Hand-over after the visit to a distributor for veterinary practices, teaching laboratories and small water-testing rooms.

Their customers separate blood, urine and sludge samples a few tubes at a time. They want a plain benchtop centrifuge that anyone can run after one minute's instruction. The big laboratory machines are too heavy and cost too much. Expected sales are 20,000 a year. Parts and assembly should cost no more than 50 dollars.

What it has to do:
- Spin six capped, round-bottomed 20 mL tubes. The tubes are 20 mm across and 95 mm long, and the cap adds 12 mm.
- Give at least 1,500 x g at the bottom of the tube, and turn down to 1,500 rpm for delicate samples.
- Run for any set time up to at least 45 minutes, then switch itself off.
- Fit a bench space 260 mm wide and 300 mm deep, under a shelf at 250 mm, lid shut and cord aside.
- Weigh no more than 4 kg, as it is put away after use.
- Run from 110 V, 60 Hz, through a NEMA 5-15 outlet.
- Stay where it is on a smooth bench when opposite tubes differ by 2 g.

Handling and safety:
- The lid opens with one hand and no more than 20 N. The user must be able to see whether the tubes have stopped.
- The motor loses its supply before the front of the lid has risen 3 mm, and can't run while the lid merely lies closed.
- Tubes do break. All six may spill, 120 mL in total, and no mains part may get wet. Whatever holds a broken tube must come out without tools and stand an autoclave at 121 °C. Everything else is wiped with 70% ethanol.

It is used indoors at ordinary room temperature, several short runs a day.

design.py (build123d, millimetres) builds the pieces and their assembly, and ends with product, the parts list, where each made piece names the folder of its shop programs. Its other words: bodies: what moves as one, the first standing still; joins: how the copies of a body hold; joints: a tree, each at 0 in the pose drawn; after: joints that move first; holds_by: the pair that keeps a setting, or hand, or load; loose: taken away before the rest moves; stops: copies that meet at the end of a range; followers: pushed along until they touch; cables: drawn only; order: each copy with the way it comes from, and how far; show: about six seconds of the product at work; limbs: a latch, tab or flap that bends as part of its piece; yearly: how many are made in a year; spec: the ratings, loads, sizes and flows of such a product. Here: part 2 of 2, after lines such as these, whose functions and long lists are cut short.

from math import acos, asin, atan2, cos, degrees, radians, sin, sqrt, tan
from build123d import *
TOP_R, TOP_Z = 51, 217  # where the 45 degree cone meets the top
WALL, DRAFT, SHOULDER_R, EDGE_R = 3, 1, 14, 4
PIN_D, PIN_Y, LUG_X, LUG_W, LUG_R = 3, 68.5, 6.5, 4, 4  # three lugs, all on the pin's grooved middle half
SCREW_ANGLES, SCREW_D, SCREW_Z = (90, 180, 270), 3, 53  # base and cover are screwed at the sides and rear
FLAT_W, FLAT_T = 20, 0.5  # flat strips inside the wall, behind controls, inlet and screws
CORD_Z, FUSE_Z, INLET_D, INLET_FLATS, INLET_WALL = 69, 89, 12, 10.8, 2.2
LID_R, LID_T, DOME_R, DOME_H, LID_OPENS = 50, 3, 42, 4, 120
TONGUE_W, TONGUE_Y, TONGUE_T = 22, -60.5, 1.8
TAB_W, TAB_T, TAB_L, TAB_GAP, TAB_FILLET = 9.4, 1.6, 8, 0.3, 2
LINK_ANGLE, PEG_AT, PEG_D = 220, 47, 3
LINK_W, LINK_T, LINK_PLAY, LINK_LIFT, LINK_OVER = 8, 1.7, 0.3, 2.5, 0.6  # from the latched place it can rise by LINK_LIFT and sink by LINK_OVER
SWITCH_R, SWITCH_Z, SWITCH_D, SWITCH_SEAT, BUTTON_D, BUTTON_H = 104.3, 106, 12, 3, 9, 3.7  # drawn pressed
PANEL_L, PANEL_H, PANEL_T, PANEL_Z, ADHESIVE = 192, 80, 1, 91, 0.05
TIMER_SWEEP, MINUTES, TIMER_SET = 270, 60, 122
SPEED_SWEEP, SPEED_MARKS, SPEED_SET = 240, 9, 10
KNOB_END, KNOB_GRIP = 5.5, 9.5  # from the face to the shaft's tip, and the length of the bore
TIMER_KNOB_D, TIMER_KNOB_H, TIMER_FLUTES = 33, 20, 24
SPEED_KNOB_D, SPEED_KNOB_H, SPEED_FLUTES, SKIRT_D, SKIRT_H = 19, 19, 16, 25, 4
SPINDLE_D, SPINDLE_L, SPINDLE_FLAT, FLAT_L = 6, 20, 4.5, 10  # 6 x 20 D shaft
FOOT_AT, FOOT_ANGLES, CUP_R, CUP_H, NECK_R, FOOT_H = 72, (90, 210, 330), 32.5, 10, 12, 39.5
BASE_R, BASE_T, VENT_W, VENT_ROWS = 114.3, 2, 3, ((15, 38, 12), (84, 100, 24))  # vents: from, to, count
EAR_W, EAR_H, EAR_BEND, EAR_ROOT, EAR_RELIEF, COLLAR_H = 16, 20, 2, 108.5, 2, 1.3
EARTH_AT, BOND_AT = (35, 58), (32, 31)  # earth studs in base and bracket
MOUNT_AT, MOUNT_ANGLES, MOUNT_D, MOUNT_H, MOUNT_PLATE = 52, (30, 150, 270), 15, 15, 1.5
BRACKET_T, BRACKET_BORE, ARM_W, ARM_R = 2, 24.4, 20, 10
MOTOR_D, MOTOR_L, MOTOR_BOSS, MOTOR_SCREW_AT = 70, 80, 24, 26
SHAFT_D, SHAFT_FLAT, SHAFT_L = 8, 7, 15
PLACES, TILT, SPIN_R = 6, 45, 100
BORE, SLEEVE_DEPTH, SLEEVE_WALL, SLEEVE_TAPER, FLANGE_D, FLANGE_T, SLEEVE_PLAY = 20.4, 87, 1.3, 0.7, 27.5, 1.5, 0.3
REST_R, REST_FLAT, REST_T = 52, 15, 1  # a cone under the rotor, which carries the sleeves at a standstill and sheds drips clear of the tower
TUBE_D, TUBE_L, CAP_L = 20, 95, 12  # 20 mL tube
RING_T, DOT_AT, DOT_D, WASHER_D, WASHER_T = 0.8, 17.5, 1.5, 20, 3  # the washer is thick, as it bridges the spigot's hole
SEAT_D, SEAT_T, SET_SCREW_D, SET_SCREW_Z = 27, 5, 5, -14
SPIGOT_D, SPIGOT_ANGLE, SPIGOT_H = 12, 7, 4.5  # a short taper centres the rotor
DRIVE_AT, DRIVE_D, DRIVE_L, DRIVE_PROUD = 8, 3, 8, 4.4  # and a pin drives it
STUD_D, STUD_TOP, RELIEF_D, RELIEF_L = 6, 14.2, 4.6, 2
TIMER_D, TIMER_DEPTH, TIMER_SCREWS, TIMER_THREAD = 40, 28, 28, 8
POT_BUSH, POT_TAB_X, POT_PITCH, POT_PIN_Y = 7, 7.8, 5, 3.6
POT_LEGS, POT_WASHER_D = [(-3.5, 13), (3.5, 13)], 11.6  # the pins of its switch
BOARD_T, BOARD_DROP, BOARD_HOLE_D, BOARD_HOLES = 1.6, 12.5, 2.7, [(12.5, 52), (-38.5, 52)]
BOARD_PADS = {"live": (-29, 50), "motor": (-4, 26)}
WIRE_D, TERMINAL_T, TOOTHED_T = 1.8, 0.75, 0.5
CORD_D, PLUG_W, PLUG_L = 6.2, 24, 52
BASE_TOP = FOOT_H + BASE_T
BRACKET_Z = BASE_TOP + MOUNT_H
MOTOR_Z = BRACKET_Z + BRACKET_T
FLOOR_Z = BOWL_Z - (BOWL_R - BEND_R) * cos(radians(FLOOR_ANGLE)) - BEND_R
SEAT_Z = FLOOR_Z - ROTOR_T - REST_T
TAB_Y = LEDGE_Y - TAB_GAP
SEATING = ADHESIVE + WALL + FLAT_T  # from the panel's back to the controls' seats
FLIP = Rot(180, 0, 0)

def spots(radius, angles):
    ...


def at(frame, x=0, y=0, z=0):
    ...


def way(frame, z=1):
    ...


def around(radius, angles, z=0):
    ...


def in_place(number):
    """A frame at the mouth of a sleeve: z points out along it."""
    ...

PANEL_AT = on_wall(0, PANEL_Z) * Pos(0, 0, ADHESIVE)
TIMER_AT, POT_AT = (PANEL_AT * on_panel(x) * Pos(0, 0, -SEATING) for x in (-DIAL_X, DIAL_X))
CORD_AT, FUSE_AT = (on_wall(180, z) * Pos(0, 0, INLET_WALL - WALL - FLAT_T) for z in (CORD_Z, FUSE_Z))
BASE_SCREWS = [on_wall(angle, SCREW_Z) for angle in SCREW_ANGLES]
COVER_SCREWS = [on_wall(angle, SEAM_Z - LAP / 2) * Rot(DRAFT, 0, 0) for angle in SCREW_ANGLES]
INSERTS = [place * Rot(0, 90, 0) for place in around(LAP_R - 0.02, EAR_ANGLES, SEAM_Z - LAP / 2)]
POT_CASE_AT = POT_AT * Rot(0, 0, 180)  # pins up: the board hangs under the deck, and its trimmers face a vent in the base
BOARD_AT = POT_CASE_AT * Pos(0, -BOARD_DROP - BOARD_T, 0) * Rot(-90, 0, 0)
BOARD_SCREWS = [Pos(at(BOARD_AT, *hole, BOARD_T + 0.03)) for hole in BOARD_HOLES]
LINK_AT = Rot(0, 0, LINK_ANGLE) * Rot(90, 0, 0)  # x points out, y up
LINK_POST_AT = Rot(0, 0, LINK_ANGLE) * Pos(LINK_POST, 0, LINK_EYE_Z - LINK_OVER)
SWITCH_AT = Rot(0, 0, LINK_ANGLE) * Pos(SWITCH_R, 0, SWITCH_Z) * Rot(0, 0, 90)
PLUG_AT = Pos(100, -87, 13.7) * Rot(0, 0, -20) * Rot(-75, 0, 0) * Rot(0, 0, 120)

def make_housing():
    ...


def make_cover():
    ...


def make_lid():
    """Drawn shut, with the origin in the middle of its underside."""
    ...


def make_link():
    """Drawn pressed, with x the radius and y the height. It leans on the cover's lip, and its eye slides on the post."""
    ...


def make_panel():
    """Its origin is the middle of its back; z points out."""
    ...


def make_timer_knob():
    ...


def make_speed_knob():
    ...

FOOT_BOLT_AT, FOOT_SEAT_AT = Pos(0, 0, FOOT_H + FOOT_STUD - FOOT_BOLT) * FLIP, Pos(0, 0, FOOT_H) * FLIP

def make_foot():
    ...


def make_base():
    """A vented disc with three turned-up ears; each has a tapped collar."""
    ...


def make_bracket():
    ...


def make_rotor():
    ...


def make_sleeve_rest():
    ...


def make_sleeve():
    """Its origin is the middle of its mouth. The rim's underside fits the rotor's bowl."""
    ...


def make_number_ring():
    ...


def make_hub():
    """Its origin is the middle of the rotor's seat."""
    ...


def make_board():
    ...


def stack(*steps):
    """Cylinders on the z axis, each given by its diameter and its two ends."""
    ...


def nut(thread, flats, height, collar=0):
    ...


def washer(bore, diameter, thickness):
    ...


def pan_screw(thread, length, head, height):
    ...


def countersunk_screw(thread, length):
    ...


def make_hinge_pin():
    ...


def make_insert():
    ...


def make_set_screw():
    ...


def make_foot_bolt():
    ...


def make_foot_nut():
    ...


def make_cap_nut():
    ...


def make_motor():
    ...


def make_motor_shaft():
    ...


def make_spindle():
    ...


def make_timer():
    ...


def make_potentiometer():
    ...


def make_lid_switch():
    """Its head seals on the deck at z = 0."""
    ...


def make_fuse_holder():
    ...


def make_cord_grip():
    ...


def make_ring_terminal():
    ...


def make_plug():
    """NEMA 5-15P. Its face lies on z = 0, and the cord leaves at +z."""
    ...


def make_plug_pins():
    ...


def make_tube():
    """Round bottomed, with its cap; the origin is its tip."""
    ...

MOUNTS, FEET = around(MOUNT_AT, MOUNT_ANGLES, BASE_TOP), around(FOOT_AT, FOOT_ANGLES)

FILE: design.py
# the supply's earth lies under a nut of its own; over it lie the wires to the motor's bracket and the potentiometer
STUD, BOND = Pos(*EARTH_AT, BASE_TOP), Pos(*BOND_AT, MOTOR_Z)
OVER_NUT = STUD * Pos(0, 0, TOOTHED_T + TERMINAL_T + 3.2)
TERMINALS = [STUD * Pos(0, 0, TOOTHED_T) * Rot(0, 0, 110), OVER_NUT * Rot(0, 0, 40), OVER_NUT * Pos(0, 0, TERMINAL_T) * Rot(0, 0, -20), BOND * Rot(0, 0, 130)]
LOADED = (0, 3)  # two tubes balance each other

if __name__ == "__main__":
    sleeve, foot, foot_bolt, spindle, tube = make_sleeve(), make_foot(), make_foot_bolt(), make_spindle(), make_tube()
    m4_nut, tapping_screw, terminal, timer_screw = nut(4, 7, 3.2, 1.8), pan_screw(2.2, 6.5, 4.2, 1.8), make_ring_terminal(), countersunk_screw(3, 10)
    stud = stack((MOUNT_D - 0.6, 0, MOUNT_PLATE), (4, -10, 0))
    rubber = stack((MOUNT_D, MOUNT_PLATE, MOUNT_H - MOUNT_PLATE))
    pot_face = POT_AT * Pos(0, 0, WALL + FLAT_T)
    assembly = Compound(children=[
        Location() * make_housing(),  # Housing-1
        Location() * make_cover(),  # Cover-1
        *[place * Pos(0, 0, 0.03) * pan_screw(SCREW_D, 6, 5.6, 2.4) for place in COVER_SCREWS],  # Cover screw
        *[place * make_insert() for place in INSERTS],  # Cover insert
        Pos(0, 0, TOP_Z) * make_lid(),  # Lid-1
        Pos(0, PIN_Y, TOP_Z) * Rot(0, 90, 0) * make_hinge_pin(),  # Hinge pin-1
        PANEL_AT * make_panel(),  # Panel-1
        TIMER_AT * Rot(0, 0, -TIMER_SET) * Pos(0, 0, SPINDLE_L + KNOB_END - TIMER_KNOB_H) * make_timer_knob(),  # Timer knob-1
        POT_AT * Rot(0, 0, -SPEED_SET) * Pos(0, 0, SPINDLE_L + KNOB_END - SPEED_KNOB_H) * make_speed_knob(),  # Speed knob-1
        TIMER_AT * make_timer(),  # Timer-1
        TIMER_AT * Rot(0, 0, -TIMER_SET) * spindle,  # Timer shaft-1
        *[TIMER_AT * Pos(0, side * TIMER_SCREWS / 2, SEATING - ADHESIVE - 0.14) * timer_screw for side in (-1, 1)],  # Timer screw
        POT_CASE_AT * make_potentiometer(),  # Potentiometer-1
        POT_AT * Rot(0, 0, -SPEED_SET) * spindle,  # Potentiometer shaft-1
        pot_face * washer(POT_BUSH + 0.2, POT_WASHER_D, TOOTHED_T),  # Potentiometer washer-1
        pot_face * Pos(0, 0, TOOTHED_T) * nut(POT_BUSH, 10, 2),  # Potentiometer nut-1
        BOARD_AT * make_board(),  # Speed board-1
        *[place * FLIP * tapping_screw for place in BOARD_SCREWS],  # Tapping screw
        LINK_POST_AT * FLIP * Pos(0, 0, 0.5) * tapping_screw,  # Tapping screw-3
        LINK_POST_AT * FLIP * washer(2.7, 6, 0.5),  # Link washer-1
        LINK_AT * make_link(),  # Switch link-1
        SWITCH_AT * make_lid_switch(),  # Lid switch-1
        SWITCH_AT * stack((BUTTON_D, -6.3, BUTTON_H)),  # Lid switch plunger-1
        SWITCH_AT * Pos(0, 0, -SWITCH_SEAT) * FLIP * nut(SWITCH_D, 14, 3),  # Switch nut-1
        FUSE_AT * make_fuse_holder(),  # Fuse holder-1
        FUSE_AT * Pos(0, 0, -INLET_WALL) * FLIP * nut(INLET_D, 14, 2),  # Fuse holder nut-1
        CORD_AT * make_cord_grip(),  # Cord grip-1
        PLUG_AT * make_plug(),  # Plug-1
        PLUG_AT * make_plug_pins(),  # Plug pins-1
        Pos(0, 0, FOOT_H) * make_base(),  # Base-1
        *[place * Pos(0, 0, -0.14) * countersunk_screw(SCREW_D, 8) for place in BASE_SCREWS],  # Base screw
        *[place * foot for place in FEET],  # Foot
        *[place * FOOT_BOLT_AT * foot_bolt for place in FEET],  # Foot bolt
        *[place * FOOT_SEAT_AT * nut(6, 10, 5.2) for place in FEET],  # Foot seat nut
        *[place * Pos(0, 0, BASE_TOP) * make_foot_nut() for place in FEET],  # Foot nut
        *[place * stud for place in MOUNTS],  # Mount lower stud
        *[place * rubber for place in MOUNTS],  # Mount rubber
        *[place * Pos(0, 0, MOUNT_H) * FLIP * stud for place in MOUNTS],  # Mount upper stud
        *[place * Pos(0, 0, -BASE_T) * FLIP * m4_nut for place in MOUNTS],  # Lock nut
        *[place * Pos(0, 0, MOUNT_H + BRACKET_T) * m4_nut for place in MOUNTS],  # Lock nut
        STUD * Pos(0, 0, -BASE_T) * stack((4, 0, 15)),  # Earth stud-1
        STUD * washer(4.3, 8, TOOTHED_T),  # Earth washer-1
        OVER_NUT * FLIP * nut(4, 7, 3.2),  # Earth nut-1
        OVER_NUT * Pos(0, 0, 2 * TERMINAL_T) * m4_nut,  # Lock nut-7
        BOND * Pos(0, 0, -BRACKET_T) * stack((4, 0, 10)),  # Bonding stud-1
        BOND * Pos(0, 0, TERMINAL_T) * m4_nut,  # Lock nut-8
        *[place * terminal for place in TERMINALS],  # Ring terminal
        Pos(0, 0, BRACKET_Z) * make_bracket(),  # Motor bracket-1
        Pos(0, 0, MOTOR_Z) * make_motor(),  # Motor-1
        Pos(0, 0, MOTOR_Z) * make_motor_shaft(),  # Motor shaft-1
        *[place * FLIP * pan_screw(4, 8, 8, 3.1) for place in around(MOTOR_SCREW_AT, FOOT_ANGLES, BRACKET_Z)],  # Motor screw
        Pos(0, 0, SEAT_Z) * make_hub(),  # Hub-1
        Pos(0, SHAFT_FLAT - SHAFT_D / 2 + 6, SEAT_Z + SET_SCREW_Z) * Rot(-90, 0, 0) * make_set_screw(),  # Set screw-1
        Pos(DRIVE_AT, 0, SEAT_Z + DRIVE_PROUD - DRIVE_L) * stack((DRIVE_D, 0, DRIVE_L)),  # Drive pin-1
        Pos(0, 0, SEAT_Z + REST_T) * make_sleeve_rest(),  # Sleeve rest-1
        Pos(0, 0, FLOOR_Z) * make_rotor(),  # Rotor-1
        Pos(0, 0, FLOOR_Z) * make_number_ring(),  # Number ring-1
        Pos(0, 0, FLOOR_Z + RING_T) * washer(6.4, WASHER_D, WASHER_T),  # Rotor washer-1
        Pos(0, 0, FLOOR_Z + RING_T + WASHER_T) * make_cap_nut(),  # Cap nut-1
        *[in_place(k) * sleeve for k in range(PLACES)],  # Sleeve
        *[in_place(k) * Pos(0, 0, -SLEEVE_DEPTH) * tube for k in LOADED],  # Tube
    ])


def cable(colour, *points, d=WIRE_D):
    points = [Vector(point) for point in points]
    ways = [(after - before).normalized() for before, after in zip([points[0], *points], [*points[1:], points[-1]])]
    return {"d": d, "finish": f"{colour} plastic", "through": [["frame", list(p), list(w)] for p, w in zip(points, ways)]}


def switch_tab(side):
    return [at(SWITCH_AT, side * 2.5, 0, z) for z in (-33, -24)]


def pad(name):
    return [at(BOARD_AT, *BOARD_PADS[name], BOARD_T + z) for z in (0, 8)]


def barrel(number):
    return [at(TERMINALS[number], x, 0, 1.7) for x in (22, 12)]


def slack(start, end):
    """A loop of wire that lies over the base: out from one angle to the other, and back."""
    middle = (start + end) / 2
    return [(*spots(r, [angle])[0], BASE_TOP + 12) for r, angle in ((91, start), (91, middle), (84, end), (77, middle))]


def copies(name, count, first=1):
    return [f"{name}-{first + k}" for k in range(count)]


def put(names, towards, travel):
    return {"put": names if isinstance(names, list) else [names], "from": towards, "travel": travel}


def made(folder, material, finish, **more):
    return {"folder": folder, "material": material, "finish": finish, **more}


def bought(name, material, finish, grams, **more):
    return {"bought": name, "material": material, "finish": finish, "grams": grams, **more}


def thread(male, d, pitch, start, end, x=0, y=0):
    return {"male": male, "d": d, "pitch": pitch, "from": [x, y, start], "to": [x, y, end]}


MOTOR = "series motor 110 V 50 W 4000 rpm, 70 x 80, shaft 8, with fan, ball bearings and thermal fuse"
TIMER = "clockwork timer switch 60 min, 125 V 15 A, D shaft 6, with slip clutch"
POT = "rotary potentiometer 16 mm, 250k linear, 0.25 W, 270 degrees, with off switch 125 V, D shaft 6, M7, board pins"
SWITCH = "sealed push button switch 12 mm, momentary, IP67 with panel seal, 3 A 125 V, stroke 3.2, makes at 1, 2 N"
MOUNT = "rubber buffer mount 15 x 15 M4, two studs 10 mm"
PLUG = "cord set 1.8 m, SVT 18/3, with slim moulded NEMA 5-15P plug, 125 V 10 A"
ABOVE, BELOW, BEHIND = [0, 0, 1], [0, 0, -1], [0, 1, 0]
EAR_THREADS = [{"male": False, "d": SCREW_D, "pitch": 0.5, "from": at(ear), "to": at(ear, z=-BASE_T - COLLAR_H)}
               for ear in (Pos(0, 0, -FOOT_H) * place * Pos(0, 0, -WALL - FLAT_T) for place in BASE_SCREWS)]
CORD_END, CORD_TIE = at(CORD_AT, z=-10), Pos(144.5, 122, 25) * Rot(-65, 0, 0)
TAB_ROOT = [0, -LID_R, TOP_Z + LID_T - TONGUE_T / 2]
TIMER_OFF, TIMER_FULL = (side * TIMER_SWEEP / 2 - TIMER_SET for side in (-1, 1))
SPEED_OFF, SPEED_FULL = (side * SPEED_SWEEP / 2 - SPEED_SET for side in (-1, 1))
TUBE_LIFT = 110
LID_PULL = [0, 0], [0.4, 12], [0.5, -1.5], [1.4, -1.5], [1.6, 0.15], [90, 0], [LID_OPENS, -0.1]  # past the barb's crest the switch's spring lifts it


def act(name, joint, grip, place, by, source, *curve):
    return {"act": name, "joint": joint, "from": curve[0][0], "to": curve[-1][0], "grip": grip, "at": place,
            "hold": "Housing-1", "by": by, "curve": curve, "source": source}


CATCH = [["Lid-1", "Cover-1"], "spring of the bought lid switch"]
BY_TONGUE = ("lid", "Lid-1", [TONGUE_W / 2 - 1, TAB_Y, TOP_Z + LID_T - TONGUE_T], CATCH, "worked")  # a fingertip lifts it beside the tab
BY_RIM = ("lid", "Lid-1", [0, -PEG_AT, TOP_Z + LID_T], CATCH, "worked")
BY_CAP = ("tube 1", "Tube-1", at(in_place(0), z=TUBE_L + CAP_L / 2 - SLEEVE_DEPTH), [["Tube-1", "Sleeve-1"]], "worked")
BY_TIMER = ("timer", "Timer knob-1", at(TIMER_AT, z=SPINDLE_L), [["Timer shaft-1", "Timer-1"], "mainspring and slip clutch of the bought timer"], "guessed")
BY_SPEED = ("speed", "Speed knob-1", at(POT_AT, z=SPINDLE_L), [["Potentiometer shaft-1", "Potentiometer-1"], "grease"], "data sheet: 20 N mm at most")

product = {
    "name": "Low speed benchtop centrifuge, 6 x 20 mL",
    "yearly": 20000,
    "pieces": {
        "Housing": made("housing", "ABS V0", "white plastic"),
        "Cover": made("cover", "ABS V0", "white plastic"),
        "Switch link": made("switch_link", "acetal (POM)", "white plastic"),
        "Lid": made("lid", "PC", "clear"),
        "Panel": made("panel", "ABS", "#cfcfd1 plastic"),
        "Timer knob": made("timer_knob", "ABS", "#68686a plastic"),
        "Speed knob": made("speed_knob", "ABS", "#808082 plastic"),
        "Foot": made("foot", "rubber NR", "black rubber"),
        "Base": made("base", "galvanised steel DX51D", "zinc steel", threads=EAR_THREADS),
        "Motor bracket": made("motor_bracket", "galvanised steel DX51D", "zinc steel"),
        "Hub": made("hub", "cold-heading steel C10C", "zinc steel", threads=[thread(True, STUD_D, 1, SPIGOT_H + RELIEF_L, STUD_TOP)]),
        "Rotor": made("rotor", "aluminium 5052-H32", "aluminium"),
        "Sleeve rest": made("sleeve_rest", "aluminium 5052-H32", "aluminium"),
        "Number ring": made("number_ring", "aluminium 5052-H32", "aluminium"),
        "Sleeve": made("sleeve", "PP medical", "#9a9ea6 plastic"),
        "Speed board": made("speed_board", "FR4", "green plastic"),
        "Motor": bought(MOTOR, "steel", "grey steel", 950, threads=[thread(False, 4, 0.7, 0, 9, *spot) for spot in spots(MOTOR_SCREW_AT, FOOT_ANGLES)]),
        "Motor shaft": bought(MOTOR, "steel", "steel", 62),
        "Timer": bought(TIMER, "PBT", "black plastic", 60, threads=[thread(False, 3, 0.5, 0, -TIMER_THREAD, y=side * TIMER_SCREWS / 2) for side in (-1, 1)]),
        "Timer shaft": bought(TIMER, "steel", "zinc steel", 5),
        "Potentiometer": bought(POT, "zinc steel", "zinc steel", 6.5, threads=[thread(True, POT_BUSH, 0.75, 1, 7)]),
        "Potentiometer shaft": bought(POT, "aluminium", "aluminium", 1.6),
        "Potentiometer washer": bought("toothed lock washer 7.2 x 11.6 x 0.5", "spring steel", "zinc steel", 0.2),
        "Potentiometer nut": bought("thin panel nut M7x0.75, hexagon 10, 2 thick", "brass", "nickel", 0.8, threads=[thread(False, POT_BUSH, 0.75, 0, 2)]),
        "Lid switch": bought(SWITCH, "PBT", "black plastic", 3, threads=[thread(True, SWITCH_D, 0.75, -12, 0)]),
        "Lid switch plunger": bought(SWITCH, "PBT", "red plastic", 0.6),
        "Fuse holder": bought("panel fuse holder M12 with fuse 5 x 20, T 2 A 250 V", "PBT", "black plastic", 6, threads=[thread(True, INLET_D, 1, -11, 0)]),
        "Fuse holder nut": bought("serrated panel nut M12x1, hexagon 14, 2 thick", "brass", "nickel", 1, threads=[thread(False, INLET_D, 1, 0, 2)]),
        "Cord grip": bought("snap-in cord grip (strain relief) for a 6.2 cord, hole 12 x 10.8", "PA6", "black plastic", 1.4),
        "Plug": bought(PLUG, "PVC", "black plastic", 20),
        "Plug pins": bought(PLUG, "brass", "nickel", 7),
        "Ring terminal": bought("crimp ring terminal M4, bare, 0.5-1.5 mm2", "copper", "tin", 0.6),
        "Mount lower stud": bought(MOUNT, "zinc steel", "zinc steel", 2.9, threads=[thread(True, 4, 0.7, 0, -10)]),
        "Mount rubber": bought(MOUNT, "rubber, 55 shore A", "black rubber", 2.4),
        "Mount upper stud": bought(MOUNT, "zinc steel", "zinc steel", 2.9, threads=[thread(True, 4, 0.7, 0, -10)]),
        "Rotor washer": bought("hardened clamping washer M6, 20 x 3", "hardened steel C45", "blackened steel", 6.6),
        "Tube": bought("capped centrifuge tube 20 x 95, 20 mL", "PP", "clear", 8, prop=True),
        "Hinge pin": bought("centre-grooved pin ISO 8743 3 x 35", "stainless steel 303", "stainless steel", 1.9),
        "Switch nut": bought("thin panel nut M12x0.75, hexagon 14, 3 thick", "brass", "nickel", 1.1, threads=[thread(False, SWITCH_D, 0.75, 0, 3)]),
        "Earth washer": bought("toothed lock washer DIN 6798 A 4.3", "spring steel", "zinc steel", 0.14),
        "Cap nut": {"bought": "DIN1587 M6 with locking patch", "finish": "chrome"},
        "Set screw": {"bought": "ISO4026 M5x6 with locking patch"},
        "Timer screw": {"bought": "ISO10642 M3x10 with locking patch"},
        "Base screw": {"bought": "ISO10642 M3x8 with locking patch"},
        "Motor screw": {"bought": "ISO7045 M4x8 with locking patch"},
        "Earth stud": {"bought": "STUD M4x15"},
        "Bonding stud": {"bought": "STUD M4x10"},
        "Earth nut": {"bought": "ISO4032 M4"},
        "Lock nut": {"bought": "ISO10511 M4"},
        "Foot bolt": {"bought": "ISO4017 M6x20"},
        "Foot seat nut": {"bought": "ISO4032 M6"},
        "Foot nut": bought("serrated flange nut M6, class 8, zinc plated, DIN 6923", "steel, class 8", "zinc steel", 3.8, threads=[thread(False, 6, 1, 0, 6)]),
        "Cover screw": {"bought": "ISO7045 M3x6 with locking patch"},
        "Cover insert": {"bought": "INSERT M3x4"},
        "Tapping screw": {"bought": "TAPPING 2.2x6.5"},
        "Link washer": {"bought": "ISO7089 M2.5"},
        "Drive pin": {"bought": "ISO2338 3x8"},
    },
    "bodies": {
        "frame": ["Base-1", "Housing-1"],
        "lid": ["Lid-1"],
        "rotor": ["Motor shaft-1", "Hub-1", "Set screw-1", "Drive pin-1", "Sleeve rest-1", "Rotor-1", "Number ring-1", "Rotor washer-1", "Cap nut-1", *copies("Sleeve", PLACES)],
        "timer": ["Timer shaft-1", "Timer knob-1"],
        "speed": ["Potentiometer shaft-1", "Speed knob-1"],
        "link": ["Switch link-1"],  # it stands on the plunger, whose spring lifts it
        "plunger": ["Lid switch plunger-1"],
        "tube 1": ["Tube-1"],
        "tube 2": ["Tube-2"],
    },
    "joins": [
        ["Hinge pin-1", "Cover-1", "press"], ["Panel-1", "Housing-1", "glue"], ["Cord grip-1", "Housing-1", "snap"],
        ["Timer knob-1", "Timer shaft-1", "press"], ["Speed knob-1", "Potentiometer shaft-1", "press"],
        ["Speed board-1", "Potentiometer-1", "solder"], ["Drive pin-1", "Hub-1", "press"],
        *[[name, "Cover-1", "press"] for name in copies("Cover insert", 3)],
        ["Earth stud-1", "Base-1", "press"], ["Bonding stud-1", "Motor bracket-1", "press"],  # clinched: the sheet flows into their ribbed necks
        *[[f"Foot-{n}", f"Foot {part}-{n}", "overmould"] for n in (1, 2, 3) for part in ("bolt", "seat nut")],
        *[[name, "Rotor-1", "rests"] for name in copies("Sleeve", PLACES)],
    ],
    "joints": [
        {"name": "lid", "type": "hinge", "on": "frame", "moves": "lid", "at": [0, PIN_Y, TOP_Z], "axis": [-1, 0, 0], "range": [0, LID_OPENS],
         "holds_by": ["tab", "Cover-1"]},  # the tab holds it shut, its weight holds it open
        {"name": "rotor", "type": "hinge", "on": "frame", "moves": "rotor", "at": [0, 0, SEAT_Z], "axis": ABOVE},
        {"name": "timer", "type": "hinge", "on": "frame", "moves": "timer", "at": at(TIMER_AT), "axis": way(TIMER_AT, -1),
         "range": [TIMER_OFF, TIMER_FULL], "holds_by": ["Timer shaft-1", "Timer-1"]},
        {"name": "speed", "type": "hinge", "on": "frame", "moves": "speed", "at": at(POT_AT), "axis": way(POT_AT, -1),
         "range": [SPEED_OFF, SPEED_FULL], "holds_by": ["Potentiometer shaft-1", "Potentiometer-1"]},
        {"name": "link", "type": "slide", "on": "frame", "moves": "link", "at": at(LINK_POST_AT), "axis": ABOVE, "range": [-LINK_OVER, LINK_LIFT]},
        {"name": "plunger", "type": "slide", "on": "frame", "moves": "plunger", "at": at(SWITCH_AT), "axis": ABOVE, "range": [-LINK_OVER, LINK_LIFT]},
        *[{"name": f"tube {n}", "type": "slide", "on": "rotor", "moves": f"tube {n}", "at": at(in_place(k)), "axis": way(in_place(k)),
           "range": [0, 240], "loose": True, "after": {"lid": LID_OPENS}} for n, k in enumerate(LOADED, 1)],
    ],
    "limbs": [{"name": "tab", "of": "Lid-1", "box": [[-TONGUE_W, TONGUE_Y - 1, -TAB_L - 1], [TONGUE_W, TAB_ROOT[1], LID_T + 1]], "at": TAB_ROOT, "axis": [-1, 0, 0], "range": [0, 8]}],
    "stops": [*[{"joint": "lid", "at": end, "between": ["Lid-1", "Cover-1"]} for end in (0, LID_OPENS)],
              {"joint": "speed", "at": SPEED_FULL, "between": ["Speed knob-1", "Panel-1"]},  # the potentiometer's own stop lies at the first mark
              {"joint": "link", "at": -LINK_OVER, "between": ["Switch link-1", "Link washer-1"]},
              {"joint": "link", "at": LINK_LIFT, "between": ["Switch link-1", "Cover-1"]}],
    "followers": [{"joint": "link", "between": ["Switch link-1", "Lid-1"], "toward": 1},
                  {"joint": "plunger", "between": ["Lid switch plunger-1", "Switch link-1"], "toward": 1},
                  {"joint": "tab", "between": ["tab", "Cover-1"], "toward": -1}],
    "cables": [
        cable("black", CORD_END, at(CORD_AT, z=12), (25, 160, 55), (90, 180, 44), (141, 172, 42), (156, 148, 35), (148, 122, 27), (154, 98, 13),
              (150, 78, 9), (136, 84, 13), (136, 104, 21), (142, 123, 29), (146, 146, 33), (136, 160, 33), (131, 143, 29), (143, 120, 20),
              (146, 92, 3.2), (138, 45, 6), (125, 0, 20), at(PLUG_AT, z=PLUG_L + 12), at(PLUG_AT, z=PLUG_L), d=CORD_D),
        cable("black", *[at(CORD_TIE, 8.5 * cos(radians(a)), 8.5 * sin(radians(a)), a / 200) for a in range(0, 541, 60)], d=2),  # twist tie
        cable("black", CORD_END, (-4, 92, 66), (-4, 72, 73), (0, 72, 84), at(FUSE_AT, z=-36)),
        cable("black", at(FUSE_AT, 0, 4, -30), (-8, 76, 94), (-48, 62, 90), (-82, 15, 84), (-84, -40, 72), *switch_tab(-1)),
        cable("red", at(TIMER_AT, -7, 0, -37), (-28, -60, 88), (-58, -58, 72), *switch_tab(1)),
        cable("red", *pad("live"), (28, -52, 88), (-2, -60, 90), at(TIMER_AT, 7, 0, -37)),
        # the wires between housing and chassis have slack enough to be joined before the chassis goes in
        cable("blue", *pad("motor"), (12, -84, 72), *slack(-100, -190), (-12, -48, 74), (*spots(MOTOR_D / 2, [-80])[0], 78)),
        cable("white", CORD_END, (-6, 94, 62), *slack(105, 165), (-6, 52, 70), (*spots(MOTOR_D / 2, [80])[0], 78)),
        cable("green", CORD_END, (6, 96, 60), *slack(75, 0), (30, 86, 48), *barrel(0)),
        cable("green", *barrel(1)[::-1], (50, 78, 62), (22, 66, 66), *barrel(3)),
        cable("green", *barrel(2)[::-1], (72, 30, 62), (78, -30, 52), (72, -72, 58), (42, -97, 62), at(POT_AT, 0, -20, -6), at(POT_AT, 0, -8.3, -5)),
    ],
    "order": [
        {"put": ["Housing-1"]},
        put(["Lid switch-1", "Lid switch plunger-1"], ABOVE, 70),
        put("Switch nut-1", BELOW, 70),
        {"put": ["Timer-1", "Timer shaft-1"], "path": [way(TIMER_AT, -SPINDLE_L - 0.5), [0, 0, -90]]},
        put(copies("Timer screw", 2), way(TIMER_AT), 15),
        put("Panel-1", way(TIMER_AT), 60),
        {"group": "speed control", "steps": [{"put": ["Speed board-1"]}, put(["Potentiometer-1", "Potentiometer shaft-1"], way(BOARD_AT), 10)]},
        {"put": ["@speed control"], "path": [way(POT_AT, -30), [0, 0, -90]]},
        *[put(f"Potentiometer {name}-1", way(POT_AT), 25) for name in ("washer", "nut")],
        put(copies("Tapping screw", 2), BELOW, 70),
        put("Timer knob-1", way(TIMER_AT), 25),
        put("Speed knob-1", way(POT_AT), 25),
        put("Fuse holder-1", way(FUSE_AT), 40),
        put("Fuse holder nut-1", way(FUSE_AT, -1), 40),
        put("Cord grip-1", way(CORD_AT), 15),
        put(["Plug-1", "Plug pins-1"], [1, 0, 0], 40),  # on its cord, which goes in with the grip
        {"group": "chassis", "steps": [
            {"put": ["Base-1"]},
            put("Earth stud-1", BELOW, 20),
            *[{"group": f"foot {n}", "steps": [{"put": [f"Foot bolt-{n}"]}, put(f"Foot seat nut-{n}", ABOVE, 20), put(f"Foot-{n}", BELOW, 30)]} for n in (1, 2, 3)],
            put([f"@foot {n}" for n in (1, 2, 3)], BELOW, 20),
            put(copies("Foot nut", 3), ABOVE, 15),
            *[put([f"Mount {part}-{n}" for part in ("lower stud", "rubber", "upper stud")], ABOVE, 15) for n in (1, 2, 3)],
            put(copies("Lock nut", 3), BELOW, 15),
            *[put(name, ABOVE, 15) for name in ("Earth washer-1", "Ring terminal-1", "Earth nut-1", "Ring terminal-2", "Ring terminal-3", "Lock nut-7")],
            {"group": "drive", "steps": [
                {"put": ["Motor bracket-1"]},
                put("Bonding stud-1", BELOW, 15),
                *[put(name, ABOVE, 15) for name in ("Ring terminal-4", "Lock nut-8", ["Motor-1", "Motor shaft-1"])],
                put(copies("Motor screw", 3), BELOW, 15),
            ]},
            put("@drive", ABOVE, 20),
            put(copies("Lock nut", 3, 4), ABOVE, 15),
            {"group": "hub", "steps": [{"put": ["Hub-1"]}, put("Drive pin-1", ABOVE, 20)]},
            put("@hub", ABOVE, 20),
            put("Set screw-1", BEHIND, 10),
        ]},
        put("@chassis", BELOW, 170),
        *[put(f"Base screw-{n}", way(place), 15) for n, place in enumerate(BASE_SCREWS, 1)],
        *[put(name, ABOVE, 70) for name in ("Sleeve rest-1", "Rotor-1", "Number ring-1", "Rotor washer-1", "Cap nut-1")],

        {"group": "top", "steps": [
            {"put": ["Cover-1"]},
            *[put(f"Cover insert-{n}", way(place), 10) for n, place in enumerate(INSERTS, 1)],
            *[put(name, BELOW, 80) for name in ("Switch link-1", "Link washer-1", "Tapping screw-3")],
        ]},
        put("@top", ABOVE, 100),
        *[put(f"Cover screw-{n}", way(place), 15) for n, place in enumerate(COVER_SCREWS, 1)],
        *[put(f"Sleeve-{k + 1}", way(in_place(k)), 150) for k in range(PLACES)],
        *[put(f"Tube-{n}", way(in_place(k)), 150) for n, k in enumerate(LOADED, 1)],
        put("Lid-1", ABOVE, 15),
        put("Hinge pin-1", [1, 0, 0], 40),
    ],
    "show": [
        {"move": {"lid": LID_OPENS}, "seconds": 0.9},
        {"move": {"tube 1": 90}, "seconds": 0.6}, {"move": {"tube 1": 0}, "seconds": 0.6},
        {"move": {"lid": 0}, "seconds": 0.9},
        {"move": {"speed": SPEED_FULL}, "seconds": 0.5},
        {"move": {"rotor": 2880, "timer": TIMER_OFF}, "seconds": 2.5, "steady": True},
    ],
    "spec": {
        "volts": 110, "watts": 50, "rpm": 4000, "rcf": 1790, "size": [None, None, 224], "grams": 3250,
        # what follows holds for tubes and sleeves, taken out; the machine works at 5 to 32 C and is only wiped
        "wetted": [*copies("Tube", 2), *copies("Sleeve", PLACES)], "meets": ["water", "ethanol", "autoclave"], "range_c": [5, 121],
        "mates": [["Plug pins-1", "NEMA 5-15P"]],
        "acts": [
            act("lid latch open", *BY_TONGUE, *LID_PULL),
            act("tube into hole", *BY_CAP, [TUBE_LIFT, -0.06], [0, -0.04]),
            act("lid latch close", *BY_RIM, [LID_OPENS, 0.1], [90, 0], [1.6, -0.15], [0.5, 15], [0.3, -3], [0, 1.5]),
            act("wind timer", *BY_TIMER, [TIMER_OFF, 0], [TIMER_OFF + 10, 150], [TIMER_FULL, 250]),
            act("set speed", *BY_SPEED, [SPEED_OFF, 20], [SPEED_OFF + 3, 15], [SPEED_FULL, 15]),
            act("turn timer back", *BY_TIMER, [TIMER_FULL, 120], [TIMER_OFF + 10, 200], [TIMER_OFF, 200]),
            act("turn speed back", *BY_SPEED, [SPEED_FULL, 20], [SPEED_FULL - 3, 15], [SPEED_OFF, 15]),
            act("lid latch open again", *BY_TONGUE, *LID_PULL),
            act("tube from hole", *BY_CAP, [0, 0.08], [TUBE_LIFT, 0.06]),
        ],
    },
}
